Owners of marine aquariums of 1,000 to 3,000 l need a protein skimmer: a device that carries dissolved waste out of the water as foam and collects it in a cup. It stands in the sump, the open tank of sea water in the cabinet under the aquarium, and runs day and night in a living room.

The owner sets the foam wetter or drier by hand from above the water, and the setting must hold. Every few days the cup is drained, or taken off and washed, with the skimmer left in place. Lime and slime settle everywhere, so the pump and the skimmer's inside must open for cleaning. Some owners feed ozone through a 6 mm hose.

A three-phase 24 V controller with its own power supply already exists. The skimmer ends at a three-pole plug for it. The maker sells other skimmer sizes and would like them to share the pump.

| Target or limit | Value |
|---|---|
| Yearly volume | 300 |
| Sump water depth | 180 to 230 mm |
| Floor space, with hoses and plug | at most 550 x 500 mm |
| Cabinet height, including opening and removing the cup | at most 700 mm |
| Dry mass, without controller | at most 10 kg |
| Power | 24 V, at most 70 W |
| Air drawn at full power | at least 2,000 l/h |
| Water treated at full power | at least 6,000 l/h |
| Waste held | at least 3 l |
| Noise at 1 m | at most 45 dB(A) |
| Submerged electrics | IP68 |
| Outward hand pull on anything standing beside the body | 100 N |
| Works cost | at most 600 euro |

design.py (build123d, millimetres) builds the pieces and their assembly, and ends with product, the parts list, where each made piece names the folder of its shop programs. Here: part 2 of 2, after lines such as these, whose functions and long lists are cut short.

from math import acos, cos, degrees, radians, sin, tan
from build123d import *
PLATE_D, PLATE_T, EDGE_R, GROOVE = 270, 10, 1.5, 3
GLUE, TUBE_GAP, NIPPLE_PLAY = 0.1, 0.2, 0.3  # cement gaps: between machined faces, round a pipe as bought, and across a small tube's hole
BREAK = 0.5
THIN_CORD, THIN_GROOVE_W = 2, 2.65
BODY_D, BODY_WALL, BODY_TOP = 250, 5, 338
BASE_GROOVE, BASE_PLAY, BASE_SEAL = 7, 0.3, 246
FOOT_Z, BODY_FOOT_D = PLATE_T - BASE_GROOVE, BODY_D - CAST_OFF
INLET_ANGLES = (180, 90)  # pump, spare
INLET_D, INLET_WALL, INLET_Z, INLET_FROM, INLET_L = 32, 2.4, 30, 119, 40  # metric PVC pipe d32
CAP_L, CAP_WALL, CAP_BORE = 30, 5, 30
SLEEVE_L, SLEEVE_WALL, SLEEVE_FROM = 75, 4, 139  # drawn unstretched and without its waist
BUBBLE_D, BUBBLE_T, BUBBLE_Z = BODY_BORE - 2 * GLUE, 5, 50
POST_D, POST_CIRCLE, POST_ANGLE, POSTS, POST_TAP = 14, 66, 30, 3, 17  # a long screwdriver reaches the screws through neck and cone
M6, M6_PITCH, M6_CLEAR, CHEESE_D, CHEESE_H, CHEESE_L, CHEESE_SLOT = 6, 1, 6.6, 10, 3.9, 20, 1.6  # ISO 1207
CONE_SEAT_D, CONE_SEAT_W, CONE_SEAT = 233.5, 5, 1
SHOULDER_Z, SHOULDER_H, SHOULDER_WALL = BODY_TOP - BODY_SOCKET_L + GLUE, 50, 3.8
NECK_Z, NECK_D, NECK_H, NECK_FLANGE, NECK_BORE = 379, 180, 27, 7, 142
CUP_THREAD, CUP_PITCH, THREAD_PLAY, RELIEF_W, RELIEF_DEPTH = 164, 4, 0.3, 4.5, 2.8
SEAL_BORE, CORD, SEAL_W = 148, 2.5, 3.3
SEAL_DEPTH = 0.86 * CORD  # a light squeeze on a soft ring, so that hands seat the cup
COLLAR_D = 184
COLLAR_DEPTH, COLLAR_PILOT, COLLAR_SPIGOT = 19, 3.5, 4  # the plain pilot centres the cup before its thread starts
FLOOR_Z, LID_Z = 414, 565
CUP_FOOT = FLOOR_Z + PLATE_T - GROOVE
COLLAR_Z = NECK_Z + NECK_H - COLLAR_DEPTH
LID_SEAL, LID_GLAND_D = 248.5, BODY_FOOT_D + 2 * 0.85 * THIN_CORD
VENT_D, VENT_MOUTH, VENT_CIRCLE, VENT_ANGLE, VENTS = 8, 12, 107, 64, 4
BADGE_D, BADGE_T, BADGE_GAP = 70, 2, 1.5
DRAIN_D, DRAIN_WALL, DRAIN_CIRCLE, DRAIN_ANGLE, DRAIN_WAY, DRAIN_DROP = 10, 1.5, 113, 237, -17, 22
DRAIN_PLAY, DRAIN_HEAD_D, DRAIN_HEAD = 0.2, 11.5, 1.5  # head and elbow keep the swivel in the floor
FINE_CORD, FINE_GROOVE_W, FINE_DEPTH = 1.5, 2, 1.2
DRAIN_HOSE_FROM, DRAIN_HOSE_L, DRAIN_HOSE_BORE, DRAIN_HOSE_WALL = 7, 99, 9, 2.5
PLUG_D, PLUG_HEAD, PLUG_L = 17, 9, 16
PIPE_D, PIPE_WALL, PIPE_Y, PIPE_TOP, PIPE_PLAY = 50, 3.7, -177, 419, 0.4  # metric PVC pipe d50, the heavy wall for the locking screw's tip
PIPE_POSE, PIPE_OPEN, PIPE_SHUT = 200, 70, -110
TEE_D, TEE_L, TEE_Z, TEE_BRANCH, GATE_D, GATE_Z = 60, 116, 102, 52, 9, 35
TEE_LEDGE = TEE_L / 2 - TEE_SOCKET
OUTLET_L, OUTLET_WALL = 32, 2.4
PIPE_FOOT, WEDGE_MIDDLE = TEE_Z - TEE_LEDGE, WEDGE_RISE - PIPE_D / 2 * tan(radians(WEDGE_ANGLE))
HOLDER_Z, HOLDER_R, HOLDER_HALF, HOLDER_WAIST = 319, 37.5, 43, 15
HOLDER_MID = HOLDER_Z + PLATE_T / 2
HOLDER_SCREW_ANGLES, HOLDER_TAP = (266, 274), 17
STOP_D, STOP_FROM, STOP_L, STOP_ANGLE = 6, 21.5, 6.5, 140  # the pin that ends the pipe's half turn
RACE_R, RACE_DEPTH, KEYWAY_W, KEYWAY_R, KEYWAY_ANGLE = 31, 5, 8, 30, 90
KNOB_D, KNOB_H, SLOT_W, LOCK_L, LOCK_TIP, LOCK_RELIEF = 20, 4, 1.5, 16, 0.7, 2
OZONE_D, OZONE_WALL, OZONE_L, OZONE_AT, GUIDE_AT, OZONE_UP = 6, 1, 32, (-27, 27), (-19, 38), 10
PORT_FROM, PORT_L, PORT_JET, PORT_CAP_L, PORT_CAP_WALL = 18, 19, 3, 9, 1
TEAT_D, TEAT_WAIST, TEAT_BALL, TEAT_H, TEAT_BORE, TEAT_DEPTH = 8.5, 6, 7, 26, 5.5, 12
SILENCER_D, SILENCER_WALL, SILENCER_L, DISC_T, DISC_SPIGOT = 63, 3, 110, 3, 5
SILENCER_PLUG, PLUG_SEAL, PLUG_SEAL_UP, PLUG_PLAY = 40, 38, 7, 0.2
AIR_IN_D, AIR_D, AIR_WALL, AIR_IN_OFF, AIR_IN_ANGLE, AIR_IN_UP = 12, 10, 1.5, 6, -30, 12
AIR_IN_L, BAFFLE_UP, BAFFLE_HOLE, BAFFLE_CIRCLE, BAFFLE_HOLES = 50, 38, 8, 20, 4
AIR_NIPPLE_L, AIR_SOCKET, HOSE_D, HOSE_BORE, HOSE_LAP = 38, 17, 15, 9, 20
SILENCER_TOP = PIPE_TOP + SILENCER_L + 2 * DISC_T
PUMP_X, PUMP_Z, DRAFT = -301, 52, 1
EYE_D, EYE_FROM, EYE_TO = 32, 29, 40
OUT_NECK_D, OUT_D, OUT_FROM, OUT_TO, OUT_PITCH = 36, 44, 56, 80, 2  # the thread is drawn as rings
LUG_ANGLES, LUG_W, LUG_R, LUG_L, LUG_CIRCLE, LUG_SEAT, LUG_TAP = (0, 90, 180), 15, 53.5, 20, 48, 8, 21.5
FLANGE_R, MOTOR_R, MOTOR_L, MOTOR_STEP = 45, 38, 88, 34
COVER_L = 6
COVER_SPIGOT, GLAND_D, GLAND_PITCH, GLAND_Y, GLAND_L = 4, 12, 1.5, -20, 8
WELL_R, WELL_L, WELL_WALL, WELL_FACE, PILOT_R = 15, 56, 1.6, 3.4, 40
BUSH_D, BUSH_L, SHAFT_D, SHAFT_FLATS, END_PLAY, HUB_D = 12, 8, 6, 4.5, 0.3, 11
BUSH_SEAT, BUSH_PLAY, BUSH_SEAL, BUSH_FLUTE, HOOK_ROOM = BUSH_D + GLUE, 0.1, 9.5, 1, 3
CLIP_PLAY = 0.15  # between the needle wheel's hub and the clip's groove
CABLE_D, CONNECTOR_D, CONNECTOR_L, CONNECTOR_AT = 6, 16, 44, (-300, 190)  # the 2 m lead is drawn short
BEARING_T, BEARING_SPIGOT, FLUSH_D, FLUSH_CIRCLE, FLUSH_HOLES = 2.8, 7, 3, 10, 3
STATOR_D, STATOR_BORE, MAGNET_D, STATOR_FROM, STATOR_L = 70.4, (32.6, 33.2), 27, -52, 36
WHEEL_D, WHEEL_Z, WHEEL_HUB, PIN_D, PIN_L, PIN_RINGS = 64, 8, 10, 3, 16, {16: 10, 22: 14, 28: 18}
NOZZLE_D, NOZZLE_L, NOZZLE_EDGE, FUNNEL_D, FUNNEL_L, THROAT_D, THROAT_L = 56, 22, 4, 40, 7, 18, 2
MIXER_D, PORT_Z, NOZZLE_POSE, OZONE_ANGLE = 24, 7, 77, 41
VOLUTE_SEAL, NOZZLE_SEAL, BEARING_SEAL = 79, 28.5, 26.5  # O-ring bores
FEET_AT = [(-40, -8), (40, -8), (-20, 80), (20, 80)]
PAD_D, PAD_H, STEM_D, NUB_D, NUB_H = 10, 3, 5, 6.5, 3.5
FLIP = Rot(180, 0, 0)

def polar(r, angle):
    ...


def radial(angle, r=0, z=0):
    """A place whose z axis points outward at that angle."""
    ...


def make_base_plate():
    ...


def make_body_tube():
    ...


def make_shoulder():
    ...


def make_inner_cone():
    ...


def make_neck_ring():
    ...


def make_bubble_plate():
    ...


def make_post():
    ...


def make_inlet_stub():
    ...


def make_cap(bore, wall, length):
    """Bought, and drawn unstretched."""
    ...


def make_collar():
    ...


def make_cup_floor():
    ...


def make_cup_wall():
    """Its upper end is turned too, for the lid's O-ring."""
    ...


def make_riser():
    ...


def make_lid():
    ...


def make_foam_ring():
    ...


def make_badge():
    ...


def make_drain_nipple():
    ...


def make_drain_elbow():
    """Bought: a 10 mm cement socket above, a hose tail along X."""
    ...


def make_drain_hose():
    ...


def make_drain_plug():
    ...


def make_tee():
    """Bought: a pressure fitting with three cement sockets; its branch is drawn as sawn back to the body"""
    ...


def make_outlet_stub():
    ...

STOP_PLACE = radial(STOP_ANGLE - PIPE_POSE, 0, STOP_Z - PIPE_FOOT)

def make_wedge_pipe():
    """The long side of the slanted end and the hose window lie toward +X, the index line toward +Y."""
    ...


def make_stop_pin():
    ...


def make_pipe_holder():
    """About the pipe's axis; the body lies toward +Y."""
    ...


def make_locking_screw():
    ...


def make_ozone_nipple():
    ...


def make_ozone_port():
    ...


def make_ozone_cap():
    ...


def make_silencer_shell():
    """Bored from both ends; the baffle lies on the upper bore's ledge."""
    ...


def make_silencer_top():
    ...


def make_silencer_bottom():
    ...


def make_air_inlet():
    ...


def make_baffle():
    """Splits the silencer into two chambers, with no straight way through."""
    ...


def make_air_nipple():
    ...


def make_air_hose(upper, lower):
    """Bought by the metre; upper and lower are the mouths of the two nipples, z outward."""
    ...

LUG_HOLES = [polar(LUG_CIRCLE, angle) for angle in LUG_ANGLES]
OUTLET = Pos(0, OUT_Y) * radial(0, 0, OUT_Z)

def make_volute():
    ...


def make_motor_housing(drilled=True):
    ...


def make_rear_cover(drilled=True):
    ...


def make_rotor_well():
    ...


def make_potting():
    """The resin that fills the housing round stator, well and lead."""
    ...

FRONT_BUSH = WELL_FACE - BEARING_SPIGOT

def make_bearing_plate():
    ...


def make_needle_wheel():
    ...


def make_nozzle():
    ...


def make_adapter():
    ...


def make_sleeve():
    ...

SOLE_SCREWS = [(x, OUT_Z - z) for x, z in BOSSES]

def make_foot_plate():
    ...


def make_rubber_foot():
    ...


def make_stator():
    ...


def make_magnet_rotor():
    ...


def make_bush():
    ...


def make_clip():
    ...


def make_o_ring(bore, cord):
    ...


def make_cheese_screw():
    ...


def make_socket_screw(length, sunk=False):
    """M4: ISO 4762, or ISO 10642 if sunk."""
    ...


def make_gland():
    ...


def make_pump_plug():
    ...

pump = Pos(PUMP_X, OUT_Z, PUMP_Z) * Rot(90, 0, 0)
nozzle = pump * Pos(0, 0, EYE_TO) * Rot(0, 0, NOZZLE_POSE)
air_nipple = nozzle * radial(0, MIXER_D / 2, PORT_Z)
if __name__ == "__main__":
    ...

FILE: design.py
    gland = pump * Pos(0, GLAND_Y, -MOTOR_L - COVER_L) * FLIP
    connector = Pos(*CONNECTOR_AT, CONNECTOR_D / 2) * Rot(0, -90, 0)
    pipe = Pos(0, PIPE_Y)
    silencer = pipe * Rot(0, 0, AIR_IN_ANGLE)
    air_outlet = pipe * Pos(0, 0, PIPE_TOP - SILENCER_PLUG + AIR_SOCKET) * FLIP
    wedge = pipe * Pos(0, 0, PIPE_FOOT) * Rot(0, 0, PIPE_POSE)
    ozone_port = nozzle * radial(OZONE_ANGLE, PORT_FROM, PORT_Z)
    bushes = [pump * Pos(0, 0, z) for z in (-WELL_L - BUSH_L, FRONT_BUSH)]
    lock = pipe * radial(0, PIPE_D / 2 + LOCK_L, HOLDER_MID)
    drain = Pos(*polar(DRAIN_CIRCLE, DRAIN_ANGLE), FLOOR_Z - DRAIN_PLAY) * Rot(0, 0, DRAIN_WAY)
    plug = drain * radial(0, DRAIN_HOSE_FROM + DRAIN_HOSE_L, -DRAIN_DROP)
    posts = [Pos(*polar(POST_CIRCLE, POST_ANGLE + k * 360 / POSTS), BUBBLE_Z) for k in range(POSTS)]
    post, stub, foot, bush, cheese = make_post(), make_inlet_stub(), make_rubber_foot(), make_bush(), make_cheese_screw()
    cap_screw, sunk_screw = make_socket_screw(20), make_socket_screw(14, sunk=True)
    assembly = Compound(children=[
        Pos(0, 0, 0) * make_base_plate(),  # Base plate-1
        Pos(0, 0, FOOT_Z) * make_body_tube(),  # Body tube-1
        Pos(0, 0, FOOT_Z + BASE_GROOVE / 2) * make_o_ring(BASE_SEAL, THIN_CORD),  # Base seal-1
        Pos(0, 0, SHOULDER_Z) * make_shoulder(),  # Shoulder-1
        Pos(0, 0, NECK_Z) * make_neck_ring(),  # Neck ring-1
        Pos(0, 0, NECK_Z + NECK_H - SEAL_DEPTH / 2) * make_o_ring(SEAL_BORE, CORD),  # Cup seal-1
        *[place * post for place in posts],  # Post
        Pos(0, 0, BUBBLE_Z) * make_bubble_plate(),  # Bubble plate-1
        *[place * Pos(0, 0, BUBBLE_T) * cheese for place in posts],  # Plate screw
        Pos(0, 0, BUBBLE_Z + BUBBLE_T - CONE_SEAT + GLUE) * make_inner_cone(),  # Inner cone-1
        *[radial(angle, INLET_FROM, INLET_Z) * stub for angle in INLET_ANGLES],  # Inlet stub
        radial(INLET_ANGLES[1], INLET_FROM + INLET_L + CAP_WALL, INLET_Z) * make_cap(CAP_BORE, CAP_WALL, CAP_L),  # Inlet cap-1
        radial(270, -PIPE_Y - TEE_LEDGE - OUTLET_L, TEE_Z) * make_outlet_stub(),  # Outlet stub-1
        pipe * Pos(0, 0, TEE_Z) * make_tee(),  # Tee-1
        pipe * Pos(0, 0, HOLDER_Z) * make_pipe_holder(),  # Pipe holder-1
        *[radial(angle, BODY_D / 2 - BODY_WALL - GLUE, HOLDER_MID) * FLIP * cheese for angle in HOLDER_SCREW_ANGLES],  # Holder screw
        lock * make_locking_screw(),  # Locking screw-1
        pipe * Pos(*OZONE_AT, HOLDER_Z + PLATE_T + OZONE_UP - OZONE_L) * make_ozone_nipple(),  # Ozone nipple-1
        pipe * Pos(*OZONE_AT, HOLDER_Z + PLATE_T) * make_ozone_cap(),  # Ozone cap-1
        wedge * make_wedge_pipe(),  # Wedge pipe-1
        wedge * STOP_PLACE * Pos(0, 0, STOP_FROM) * make_stop_pin(),  # Stop pin-1
        silencer * Pos(0, 0, PIPE_TOP) * make_silencer_bottom(),  # Silencer bottom-1
        pipe * Pos(0, 0, PIPE_TOP - SILENCER_PLUG + PLUG_SEAL_UP) * make_o_ring(PLUG_SEAL, CORD),  # Silencer seal-1
        silencer * Pos(0, 0, PIPE_TOP + DISC_T) * make_silencer_shell(),  # Silencer shell-1
        silencer * Pos(0, 0, SILENCER_TOP - DISC_T) * make_silencer_top(),  # Silencer top-1
        silencer * Pos(AIR_IN_OFF, 0, SILENCER_TOP + AIR_IN_UP - AIR_IN_L) * make_air_inlet(),  # Air inlet-1
        silencer * Pos(0, 0, PIPE_TOP + BAFFLE_UP) * make_baffle(),  # Baffle-1
        *[place * make_air_nipple() for place in (air_nipple, air_outlet)],  # Air nipple
        Pos(0, 0, 0) * make_air_hose(*(place * Pos(0, 0, AIR_NIPPLE_L) for place in (air_outlet, air_nipple))),  # Air hose-1
        Pos(0, 0, COLLAR_Z) * make_collar(),  # Collar-1
        Pos(0, 0, FLOOR_Z) * make_cup_floor(),  # Cup floor-1
        Pos(0, 0, CUP_FOOT) * make_cup_wall(),  # Cup wall-1
        Pos(0, 0, FLOOR_Z + COLLAR_SPIGOT) * make_riser(),  # Riser-1
        drain * Pos(0, 0, DRAIN_PLAY + PLATE_T) * make_drain_nipple(),  # Drain nipple-1

        drain * Pos(0, 0, DRAIN_PLAY + FINE_GROOVE_W / 2) * make_o_ring(DRAIN_D - BREAK, FINE_CORD),  # Drain seal-1
        drain * make_drain_elbow(),  # Drain elbow-1
        drain * radial(0, DRAIN_HOSE_FROM, -DRAIN_DROP) * make_drain_hose(),  # Drain hose-1
        plug * make_drain_plug(),  # Drain plug-1
        Pos(0, 0, LID_Z) * make_lid(),  # Lid-1
        Pos(0, 0, LID_Z + BASE_GROOVE / 2) * make_o_ring(LID_SEAL, THIN_CORD),  # Lid seal-1
        Pos(0, 0, LID_Z + GROOVE) * FLIP * make_foam_ring(),  # Foam ring-1
        Pos(0, 0, LID_Z + PLATE_T - BADGE_T) * make_badge(),  # Badge-1
        pump * make_motor_housing(),  # Motor housing-1
        pump * make_rotor_well(),  # Rotor well-1
        pump * Pos(0, 0, STATOR_FROM) * make_stator(),  # Stator-1
        pump * make_potting(),  # Potting-1
        pump * Pos(0, 0, -MOTOR_L) * make_rear_cover(),  # Rear cover-1
        gland * make_gland(),  # Cable gland-1
        connector * make_pump_plug(),  # Pump plug-1
        *[place * bush for place in bushes],  # Bearing bush
        *[place * Pos(0, 0, BUSH_L / 2) * make_o_ring(BUSH_SEAL, FINE_CORD) for place in bushes],  # Bush ring
        pump * make_magnet_rotor(),  # Magnet rotor-1
        pump * Pos(0, 0, WELL_FACE) * make_bearing_plate(),  # Bearing plate-1
        pump * Pos(0, 0, WELL_FACE - BEARING_SPIGOT / 2) * make_o_ring(BEARING_SEAL, THIN_CORD),  # Bearing ring-1
        pump * Pos(0, 0, WHEEL_Z) * make_needle_wheel(),  # Needle wheel-1
        pump * Pos(0, 0, WHEEL_Z + WHEEL_HUB + CLIP_PLAY + GLUE / 4) * make_clip(),  # Wheel clip-1
        pump * Pos(0, 0, WELL_FACE / 2) * make_o_ring(VOLUTE_SEAL, CORD),  # Volute seal-1
        pump * make_volute(),  # Volute-1
        *[pump * Pos(*at, LUG_SEAT) * cap_screw for at in LUG_HOLES],  # Volute screw
        nozzle * make_nozzle(),  # Nozzle-1
        nozzle * Pos(0, 0, (EYE_FROM - EYE_TO) / 2) * make_o_ring(NOZZLE_SEAL, THIN_CORD),  # Nozzle seal-1
        ozone_port * make_ozone_port(),  # Ozone port-1

        ozone_port * Pos(0, 0, PORT_L + PORT_CAP_WALL) * make_cap(TEAT_BORE, PORT_CAP_WALL, PORT_CAP_L),  # Port cap-1
        pump * OUTLET * Pos(0, 0, OUT_TO) * make_adapter(),  # Adapter-1
        radial(INLET_ANGLES[0], SLEEVE_FROM, INLET_Z) * make_sleeve(),  # Sleeve-1
        Pos(PUMP_X, 0, PAD_H) * make_foot_plate(),  # Foot plate-1
        *[Pos(PUMP_X + x, y, PAD_H) * FLIP * sunk_screw for x, y in SOLE_SCREWS],  # Foot screw
        *[Pos(PUMP_X + x, y) * foot for x, y in FEET_AT],  # Rubber foot
    ])

    WHITE, RED, DARK_RED, HOSE_RED = "#e8e8e2 plastic", "#b80c0c plastic", "#8c101c plastic", "#b42414 rubber"
    MADE = {
        ("PVC", WHITE): ["Base plate", "Neck ring", "Collar", "Cup floor", "Lid", "Post", "Outlet stub", "Pipe holder", "Silencer top", "Silencer bottom", "Baffle", "Bearing plate", "Adapter", "Foot plate"],
        ("acrylic", "clear"): ["Body tube", "Shoulder", "Inner cone", "Bubble plate", "Cup wall", "Riser", "Foam ring"],
        ("PVC", RED): ["Inlet stub", "Wedge pipe", "Silencer shell", "Air inlet", "Air nipple", "Ozone nipple", "Ozone port", "Drain nipple", "Stop pin"],
        ("PVC", DARK_RED): ["Volute"],
        ("PVC", "#e4e4c8 plastic"): ["Nozzle"],
        ("PVC", "#e04814 plastic"): ["Drain plug"],
        ("acrylic", "#b4b8b6 plastic"): ["Badge"],
        ("ASA", WHITE): ["Motor housing", "Rotor well"],
        ("ASA", DARK_RED): ["Rear cover"],
        ("ASA", "black plastic"): ["Needle wheel"],
        ("silicone", HOSE_RED): ["Sleeve"],
        ("silicone", "clear"): ["Drain hose"],
        ("titanium grade 2", "stainless steel"): ["Locking screw"],
    }
    pieces = {name: {"folder": name.lower().replace(" ", "_"), "material": material, "finish": finish} for (material, finish), names in MADE.items() for name in names}
    m6 = [{"male": True, "d": M6, "pitch": 1, "from": [0, 0, 0], "to": [0, 0, -CHEESE_L]}]
    motor = "wet-rotor brushless DC motor 24 V 60 W, potted, with hollow ceramic shaft"  # a frameless set
    pieces |= {
        "Air hose": {"bought": "silicone hose 9 x 3", "material": "silicone", "finish": HOSE_RED, "tube": HOSE_D},
        "Drain elbow": {"bought": "PVC hose elbow 10 mm", "material": "PVC", "finish": "black plastic"},
        "Tee": {"bought": "PVC-U tee d50, cement sockets to ISO 727", "material": "PVC", "finish": WHITE},
        "Inlet cap": {"bought": "silicone blanking cap 30 x 25", "material": "silicone", "finish": "clear"},
        "Ozone cap": {"bought": "silicone pull-off cap 5.5 x 12", "material": "silicone", "finish": "#c8a010 rubber"},
        "Port cap": {"bought": "silicone blanking cap 5.5 x 8", "material": "silicone", "finish": "#8c101c rubber"},
        "Rubber foot": {"bought": "push-in silicone bumper 10 x 3, for a 5 mm hole in a 5 mm plate", "material": "silicone", "finish": HOSE_RED},
        "Potting": {"bought": "epoxy potting compound", "material": "epoxy", "finish": "black plastic", "grams": 260},
        "Cup seal": {"bought": "ORING 148x2.5", "material": "silicone", "finish": HOSE_RED},  # 40 Shore A, greased
        "Base seal": {"bought": "ORING 246x2", "material": "silicone"},  # 40 Shore A, greased
        "Lid seal": {"bought": "ORING 248.5x2", "material": "silicone"},  # 40 Shore A, greased
        "Drain seal": {"bought": "ORING 9.5x1.5", "material": "silicone"},
        "Bush ring": {"bought": "ORING 9.5x1.5", "material": "silicone"},
        "Wheel clip": {"bought": "DIN6799 4", "material": "titanium grade 5"},
        "Silencer seal": {"bought": "ORING 38x2.5", "material": "silicone"},
        "Volute seal": {"bought": "ORING 79x2.5", "material": "silicone"},
        "Nozzle seal": {"bought": "ORING 28.5x2", "material": "silicone"},
        "Bearing ring": {"bought": "ORING 26.5x2", "material": "silicone"},
        "Plate screw": {"bought": "slotted cheese head screw ISO 1207 M6x20, titanium", "material": "titanium grade 2", "finish": "stainless steel", "threads": m6},
        "Holder screw": {"bought": "slotted cheese head screw ISO 1207 M6x20, nylon", "material": "PA6", "finish": WHITE, "threads": m6},
        "Volute screw": {"bought": "ISO4762 M4x20", "material": "titanium grade 2"},
        "Foot screw": {"bought": "ISO10642 M4x14", "material": "titanium grade 2"},
        "Stator": {"bought": motor, "finish": "black plastic", "grams": 650},
        "Magnet rotor": {"bought": motor, "finish": "black plastic", "grams": 110},
        "Bearing bush": {"bought": "ceramic pump bearing 6 x 12 x 8, fluted, with O-ring groove", "material": "ceramic", "finish": WHITE, "grams": 2.5},
        "Cable gland": {"bought": "GLAND M12", "finish": "black plastic"},
        "Pump plug": {"bought": "3-pole IP68 plug 24 V 5 A, for the controller", "finish": "black plastic", "grams": 20},
    }
    for name, male, start, end in (("Neck ring", True, NECK_H, NECK_FLANGE + RELIEF_W), ("Collar", False, COLLAR_PILOT, COLLAR_DEPTH - RELIEF_W)):
        pieces[name]["threads"] = [{"male": male, "d": CUP_THREAD, "pitch": CUP_PITCH, "from": [0, 0, start], "to": [0, 0, end]}]
    pieces["Locking screw"]["threads"] = [{**m6[0], "from": [0, 0, -LOCK_RELIEF], "to": [0, 0, -LOCK_L]}]
    pieces["Pipe holder"]["threads"] = [{**m6[0], "male": False, "from": [PIPE_D / 2, 0, PLATE_T / 2], "to": [HOLDER_R, 0, PLATE_T / 2]}]

    def at(place, z=0):
        return [round(v, 2) for v in (place * Pos(0, 0, z)).position]

    def way(place, sign=1):
        return [round(sign * v, 4) for v in place.z_axis.direction]

    def copies(name, count):
        return [f"{name}-{k + 1}" for k in range(count)]

    def put(names, direction=None, travel=0, **more):
        return {"put": [names] if isinstance(names, str) else names, **({"from": direction, "travel": travel} if direction else {}), **more}

    ABOVE, BELOW, FRONT, BACK, LEFT, RIGHT = [0, 0, 1], [0, 0, -1], [0, -1, 0], [0, 1, 0], [-1, 0, 0], [1, 0, 0]
    # The pipe holder is cemented as well as screwed, which seals its two holes in the body.
    # The bubble plate is cemented to the wall all round; its three screws hold the base, which comes off for cleaning.
    CEMENTED = [
        ("Bubble plate-1", "Body tube-1"), *((name, "Base plate-1") for name in copies("Post", POSTS)), ("Inner cone-1", "Bubble plate-1"),
        ("Shoulder-1", "Body tube-1"), ("Neck ring-1", "Shoulder-1"), ("Inlet stub-1", "Body tube-1"), ("Inlet stub-2", "Body tube-1"),
        ("Outlet stub-1", "Body tube-1"), ("Tee-1", "Outlet stub-1"), ("Pipe holder-1", "Body tube-1"), ("Ozone nipple-1", "Pipe holder-1"),
        ("Silencer shell-1", "Silencer bottom-1"), ("Silencer top-1", "Silencer shell-1"),
        ("Air inlet-1", "Silencer top-1"), ("Air nipple-2", "Silencer bottom-1"), ("Baffle-1", "Silencer shell-1"), ("Stop pin-1", "Wedge pipe-1"),
        ("Collar-1", "Cup floor-1"), ("Cup wall-1", "Cup floor-1"), ("Riser-1", "Cup floor-1"), ("Drain elbow-1", "Drain nipple-1"),
        ("Foam ring-1", "Lid-1"), ("Badge-1", "Lid-1"), ("Stator-1", "Rotor well-1"), ("Stator-1", "Motor housing-1"), ("Rotor well-1", "Motor housing-1"), ("Rear cover-1", "Motor housing-1"),
        ("Air nipple-1", "Nozzle-1"), ("Ozone port-1", "Nozzle-1"), ("Adapter-1", "Volute-1"), ("Cable gland-1", "Rear cover-1"),
        *(("Potting-1", name) for name in ("Motor housing-1", "Stator-1", "Rotor well-1", "Rear cover-1"))]
    # For ozone, the user takes off the port's cap and links port and holder with a 6 mm hose
    # Silicone parts, stretched or squeezed in place. The air hose also grips Air nipple-2, which turns with the pipe
    PUSHED = [
        ("Inlet cap-1", "Inlet stub-2"), ("Ozone cap-1", "Ozone nipple-1"), ("Sleeve-1", "Inlet stub-1"), ("Sleeve-1", "Adapter-1"), ("Air hose-1", "Air nipple-1"),
        ("Drain hose-1", "Drain elbow-1"), ("Drain seal-1", "Cup floor-1"), ("Lid seal-1", "Lid-1"), ("Port cap-1", "Ozone port-1"), ("Base seal-1", "Body tube-1"),
        ("Bush ring-1", "Bearing bush-1"), ("Bush ring-1", "Rotor well-1"), ("Bush ring-2", "Bearing bush-2"), ("Bush ring-2", "Bearing plate-1"),
        ("Nozzle seal-1", "Nozzle-1"), ("Nozzle seal-1", "Volute-1"), ("Silencer seal-1", "Silencer bottom-1"), ("Silencer seal-1", "Wedge pipe-1"),
        ("Bearing ring-1", "Bearing plate-1"), ("Bearing ring-1", "Rotor well-1"), ("Volute seal-1", "Rotor well-1")]
    cup_turns = 360 * (COLLAR_DEPTH - COLLAR_PILOT) / CUP_PITCH
    drain_swing = degrees(acos((COLLAR_D / 2 + DRAIN_HOSE_BORE / 2 + DRAIN_HOSE_WALL) / DRAIN_CIRCLE)) + 90  # from straight outward until the hose meets the collar
    drain_range = [round(DRAIN_ANGLE - 360 - DRAIN_WAY + k * drain_swing, 1) for k in (-1, 1)]
    product = {
        "name": "Needle wheel protein skimmer for marine aquariums", "yearly": 300, "pieces": pieces,
        "bodies": {
            "frame": [],
            "rotor": ["Magnet rotor-1", "Needle wheel-1", "Wheel clip-1"],
            "lock": ["Locking screw-1"],
            "pipe": ["Wedge pipe-1", "Stop pin-1", "Silencer seal-1", "Silencer bottom-1", "Silencer shell-1", "Silencer top-1", "Air inlet-1", "Baffle-1", "Air nipple-2"],
            "cup": ["Collar-1", "Cup floor-1", "Cup wall-1", "Riser-1", "Drain seal-1"],
            "drain": ["Drain nipple-1", "Drain elbow-1", "Drain hose-1"],
            "plug": ["Drain plug-1"],
            "lid": ["Lid-1", "Lid seal-1", "Foam ring-1", "Badge-1"]},
        "joins": [*([*pair, "glue"] for pair in CEMENTED), *([*pair, "press"] for pair in PUSHED), *([name, "Foot plate-1", "snap"] for name in copies("Rubber foot", 4)),
                  ["Wheel clip-1", "Magnet rotor-1", "snap"]],
        "joints": [
            {"name": "rotor", "type": "hinge", "on": "frame", "moves": "rotor", "at": at(pump), "axis": FRONT},
            # At 0 the tip touches the pipe; a fifth of a turn more takes up the pipe's play and clamps it
            {"name": "lock", "type": "screw", "on": "frame", "moves": "lock", "at": at(lock), "axis": RIGHT, "pitch": 1, "range": [0, 13 * 360], "comes_out": True},
            # The air hose has the slack to follow the pipe from stop to stop; it is drawn still
            {"name": "level", "type": "hinge", "on": "frame", "moves": "pipe", "at": at(pipe, HOLDER_MID), "axis": ABOVE, "range": [PIPE_SHUT, PIPE_OPEN],
             "after": {"lock": 180}, "holds_by": ["Locking screw-1", "Wedge pipe-1"]},
            {"name": "cup", "type": "screw", "on": "frame", "moves": "cup", "at": [0, 0, FLOOR_Z], "axis": ABOVE, "pitch": CUP_PITCH, "range": [0, cup_turns], "comes_out": True},
            # With the cup screwed home, the hose is bent past the wedge pipe by hand; its rigid swing is given with the cup half a turn on
            {"name": "drain", "type": "hinge", "on": "cup", "moves": "drain", "at": at(drain), "axis": ABOVE, "range": drain_range, "after": {"cup": 180},
             "holds_by": ["Drain seal-1", "Drain nipple-1"]},
            {"name": "plug", "type": "slide", "on": "drain", "moves": "plug", "at": at(plug), "axis": way(plug), "range": [0, PLUG_L + 4], "comes_out": True,
             "holds_by": ["Drain hose-1", "Drain plug-1"]},
            {"name": "lid", "type": "slide", "on": "cup", "moves": "lid", "at": [0, 0, LID_Z], "axis": ABOVE, "range": [0, 60], "loose": True}],
        "stops": [*({"joint": "level", "at": end, "between": ["Stop pin-1", "Pipe holder-1"]} for end in (PIPE_SHUT, PIPE_OPEN)),
                  *({"joint": "drain", "at": end, "between": ["Drain hose-1", "Collar-1"]} for end in drain_range)],
        "bends": [["Air hose-1", "Wedge pipe-1"]],
        # The three-phase lead ends at its plug; the controller, which holds the protection, and the mains supply are separate units
        "cables": [{"d": CABLE_D, "finish": "black rubber", "through": [
            ["frame", at(pump * Pos(0, GLAND_Y), STATOR_FROM), BACK], ["frame", at(gland, 24), BACK],
            ["frame", [CONNECTOR_AT[0] + 14, CONNECTOR_AT[1] - 16, 12], BACK], ["frame", at(connector), LEFT]]}],
        "order": [
            put("Base plate-1"), put(copies("Post", POSTS), ABOVE, 10), put("Bubble plate-1", ABOVE, 10), put(copies("Plate screw", POSTS), ABOVE, 20), put("Inner cone-1", ABOVE, 10),
            {"group": "shell", "steps": [
                put("Body tube-1"), put("Base seal-1", BELOW, 10), put("Pipe holder-1", FRONT, 20),
                *(put(name, way(radial(angle), -1), 20) for name, angle in zip(copies("Holder screw", 2), HOLDER_SCREW_ANGLES))]},
            # The posts hold the bubble plate while it is cemented; the wedge pipe is stood in the tee to line it up with the holder
            put("@shell", ABOVE, 200), put("Inlet stub-1", LEFT, 20), put("Inlet stub-2", BACK, 20), put("Outlet stub-1", FRONT, 20), put("Tee-1", FRONT, 30),
            put("Ozone nipple-1", ABOVE, 35), put("Shoulder-1", ABOVE, 10), put("Neck ring-1", ABOVE, 10),
            put("Inlet cap-1", BACK, 35), put("Ozone cap-1", ABOVE, 15), put("Cup seal-1", ABOVE, 10),
            {"group": "wedge", "steps": [put("Wedge pipe-1"), put("Stop pin-1", way(wedge * STOP_PLACE), 10)]},
            put("@wedge", ABOVE, 270, turn={"at": at(pipe), "axis": ABOVE, "angle": KEYWAY_ANGLE - STOP_ANGLE}), put("Locking screw-1", RIGHT, 20),
            {"group": "pump", "steps": [
                put("Rotor well-1"), put("Stator-1", BACK, 60), put("Motor housing-1", BACK, 90), put("Potting-1", in_place="poured"),
                put("Rear cover-1", BACK, 10), put("Cable gland-1", BACK, 12),  # both are bedded in the wet resin
                *({"group": f"bush {k}", "steps": [put(f"Bearing bush-{k}"), put(f"Bush ring-{k}", FRONT, 8)]} for k in (1, 2)),
                put("@bush 1", FRONT, 70), put("Magnet rotor-1", FRONT, 75), put("Volute seal-1", FRONT, 25),
                {"group": "front bearing", "steps": [put("Bearing plate-1"), put("@bush 2", BACK, 12), put("Bearing ring-1", BACK, 10)]},
                put("@front bearing", FRONT, 28), put("Needle wheel-1", FRONT, 15), put("Wheel clip-1", path=[[-8, 0, 0], [0, -12, 0]]),
                {"group": "foot", "steps": [put("Foot plate-1"), put(copies("Rubber foot", 4), BELOW, 15)]},
                put("@foot", BELOW, 10), put(copies("Foot screw", 4), BELOW, 15), put("Volute-1", FRONT, 45), put(copies("Volute screw", 3), FRONT, 35),
                {"group": "nozzle", "steps": [
                    put("Nozzle-1"), put("Air nipple-1", way(air_nipple), 20), put("Ozone port-1", way(ozone_port), 20), put("Port cap-1", way(ozone_port), 12), put("Nozzle seal-1", BACK, 10)]},
                put("@nozzle", FRONT, 15), put("Adapter-1", RIGHT, 25)]},
            put("Sleeve-1", LEFT, 25), put("@pump", LEFT, 30), put("Pump plug-1", BACK, 20), put("Air hose-1", in_place="threaded"),
            {"group": "silencer", "steps": [
                put("Silencer bottom-1"), put("Air nipple-2", BELOW, 20), put("Silencer shell-1", ABOVE, 10), put("Baffle-1", ABOVE, 85),
                {"group": "intake", "steps": [put("Silencer top-1"), put("Air inlet-1", ABOVE, 45)]}, put("@intake", ABOVE, 45), put("Silencer seal-1", BELOW, 35)]},
            put("@silencer", ABOVE, 70),  # the hose is first drawn up out of the pipe and pushed on the nipple
            {"group": "cup", "steps": [
                put("Cup floor-1"), put("Collar-1", BELOW, 10), put("Riser-1", ABOVE, 10), put("Drain nipple-1", ABOVE, 25), put("Drain seal-1", BELOW, 15), put("Cup wall-1", ABOVE, 10),
                put("Drain elbow-1", BELOW, 15), put("Drain hose-1", way(plug), 25), put("Drain plug-1", way(plug), 20)]},
            put("@cup", ABOVE, 30),
            {"group": "lid", "steps": [put("Lid-1"), put("Lid seal-1", BELOW, 10), put("Foam ring-1", BELOW, 10), put("Badge-1", ABOVE, 5)]},
            put("@lid", ABOVE, 50)],
        "show": [
            {"move": {"rotor": 1440, "lock": 360}, "seconds": 0.8, "steady": True},
            {"move": {"rotor": 2880, "level": 60}, "seconds": 1, "steady": True},
            {"move": {"rotor": 4320, "level": -35}, "seconds": 1, "steady": True},
            {"move": {"rotor": 5400, "level": 0}, "seconds": 0.6, "steady": True},
            {"move": {"rotor": 6120, "lock": 0}, "seconds": 0.5, "steady": True},
            {"move": {"plug": PLUG_L + 4}, "seconds": 0.4},
            {"move": {"plug": 0}, "seconds": 0.3},
            {"move": {"lid": 60}, "seconds": 0.6},
            {"move": {"cup": 900}, "seconds": 1.4},
            {"move": {"drain": -100}, "seconds": 0.5}],
        "carries": [{"on": ["Cup floor-1"], "newtons": 35}],  # a full cup

        "spec": {
            "size": [490, None, 575], "volts": 24, "watts": 60, "ip": 68, "rpm": 3000, "use": "wet, salt water",
            "loads": [
                {"in": "Volute-1", "bar": 0.5}, {"joint": "rotor", "newton_metres": 0.19},  # the pump against a shut outlet; 60 W at full speed
                {"on": "Silencer shell-1", "newtons": 100, "way": FRONT, "at": at(pipe, SILENCER_TOP - 20)}],  # a hand's pull
            "flows": [
                # A throttle: when shut, it still leaks through the pipe's play into the sump
                {"of": "sea water", "bar": 0.1, "in": at(nozzle, NOZZLE_L - 3), "out": at(pipe, TEE_Z - TEE_L / 2 + 5), "open": {"level": PIPE_OPEN}, "shut": {"level": PIPE_SHUT}, "bore": 5},
                {"of": "air", "bar": 0.05, "in": at(silencer * Pos(AIR_IN_OFF, 0), SILENCER_TOP + AIR_IN_UP - AIR_IN_L / 2), "out": at(nozzle, PORT_Z), "bore": 6},
                {"of": "foam", "bar": 0.01, "in": [0, 0, NECK_Z], "out": [*polar(VENT_CIRCLE, VENT_ANGLE), LID_Z + 5], "bore": 6}]},
    }
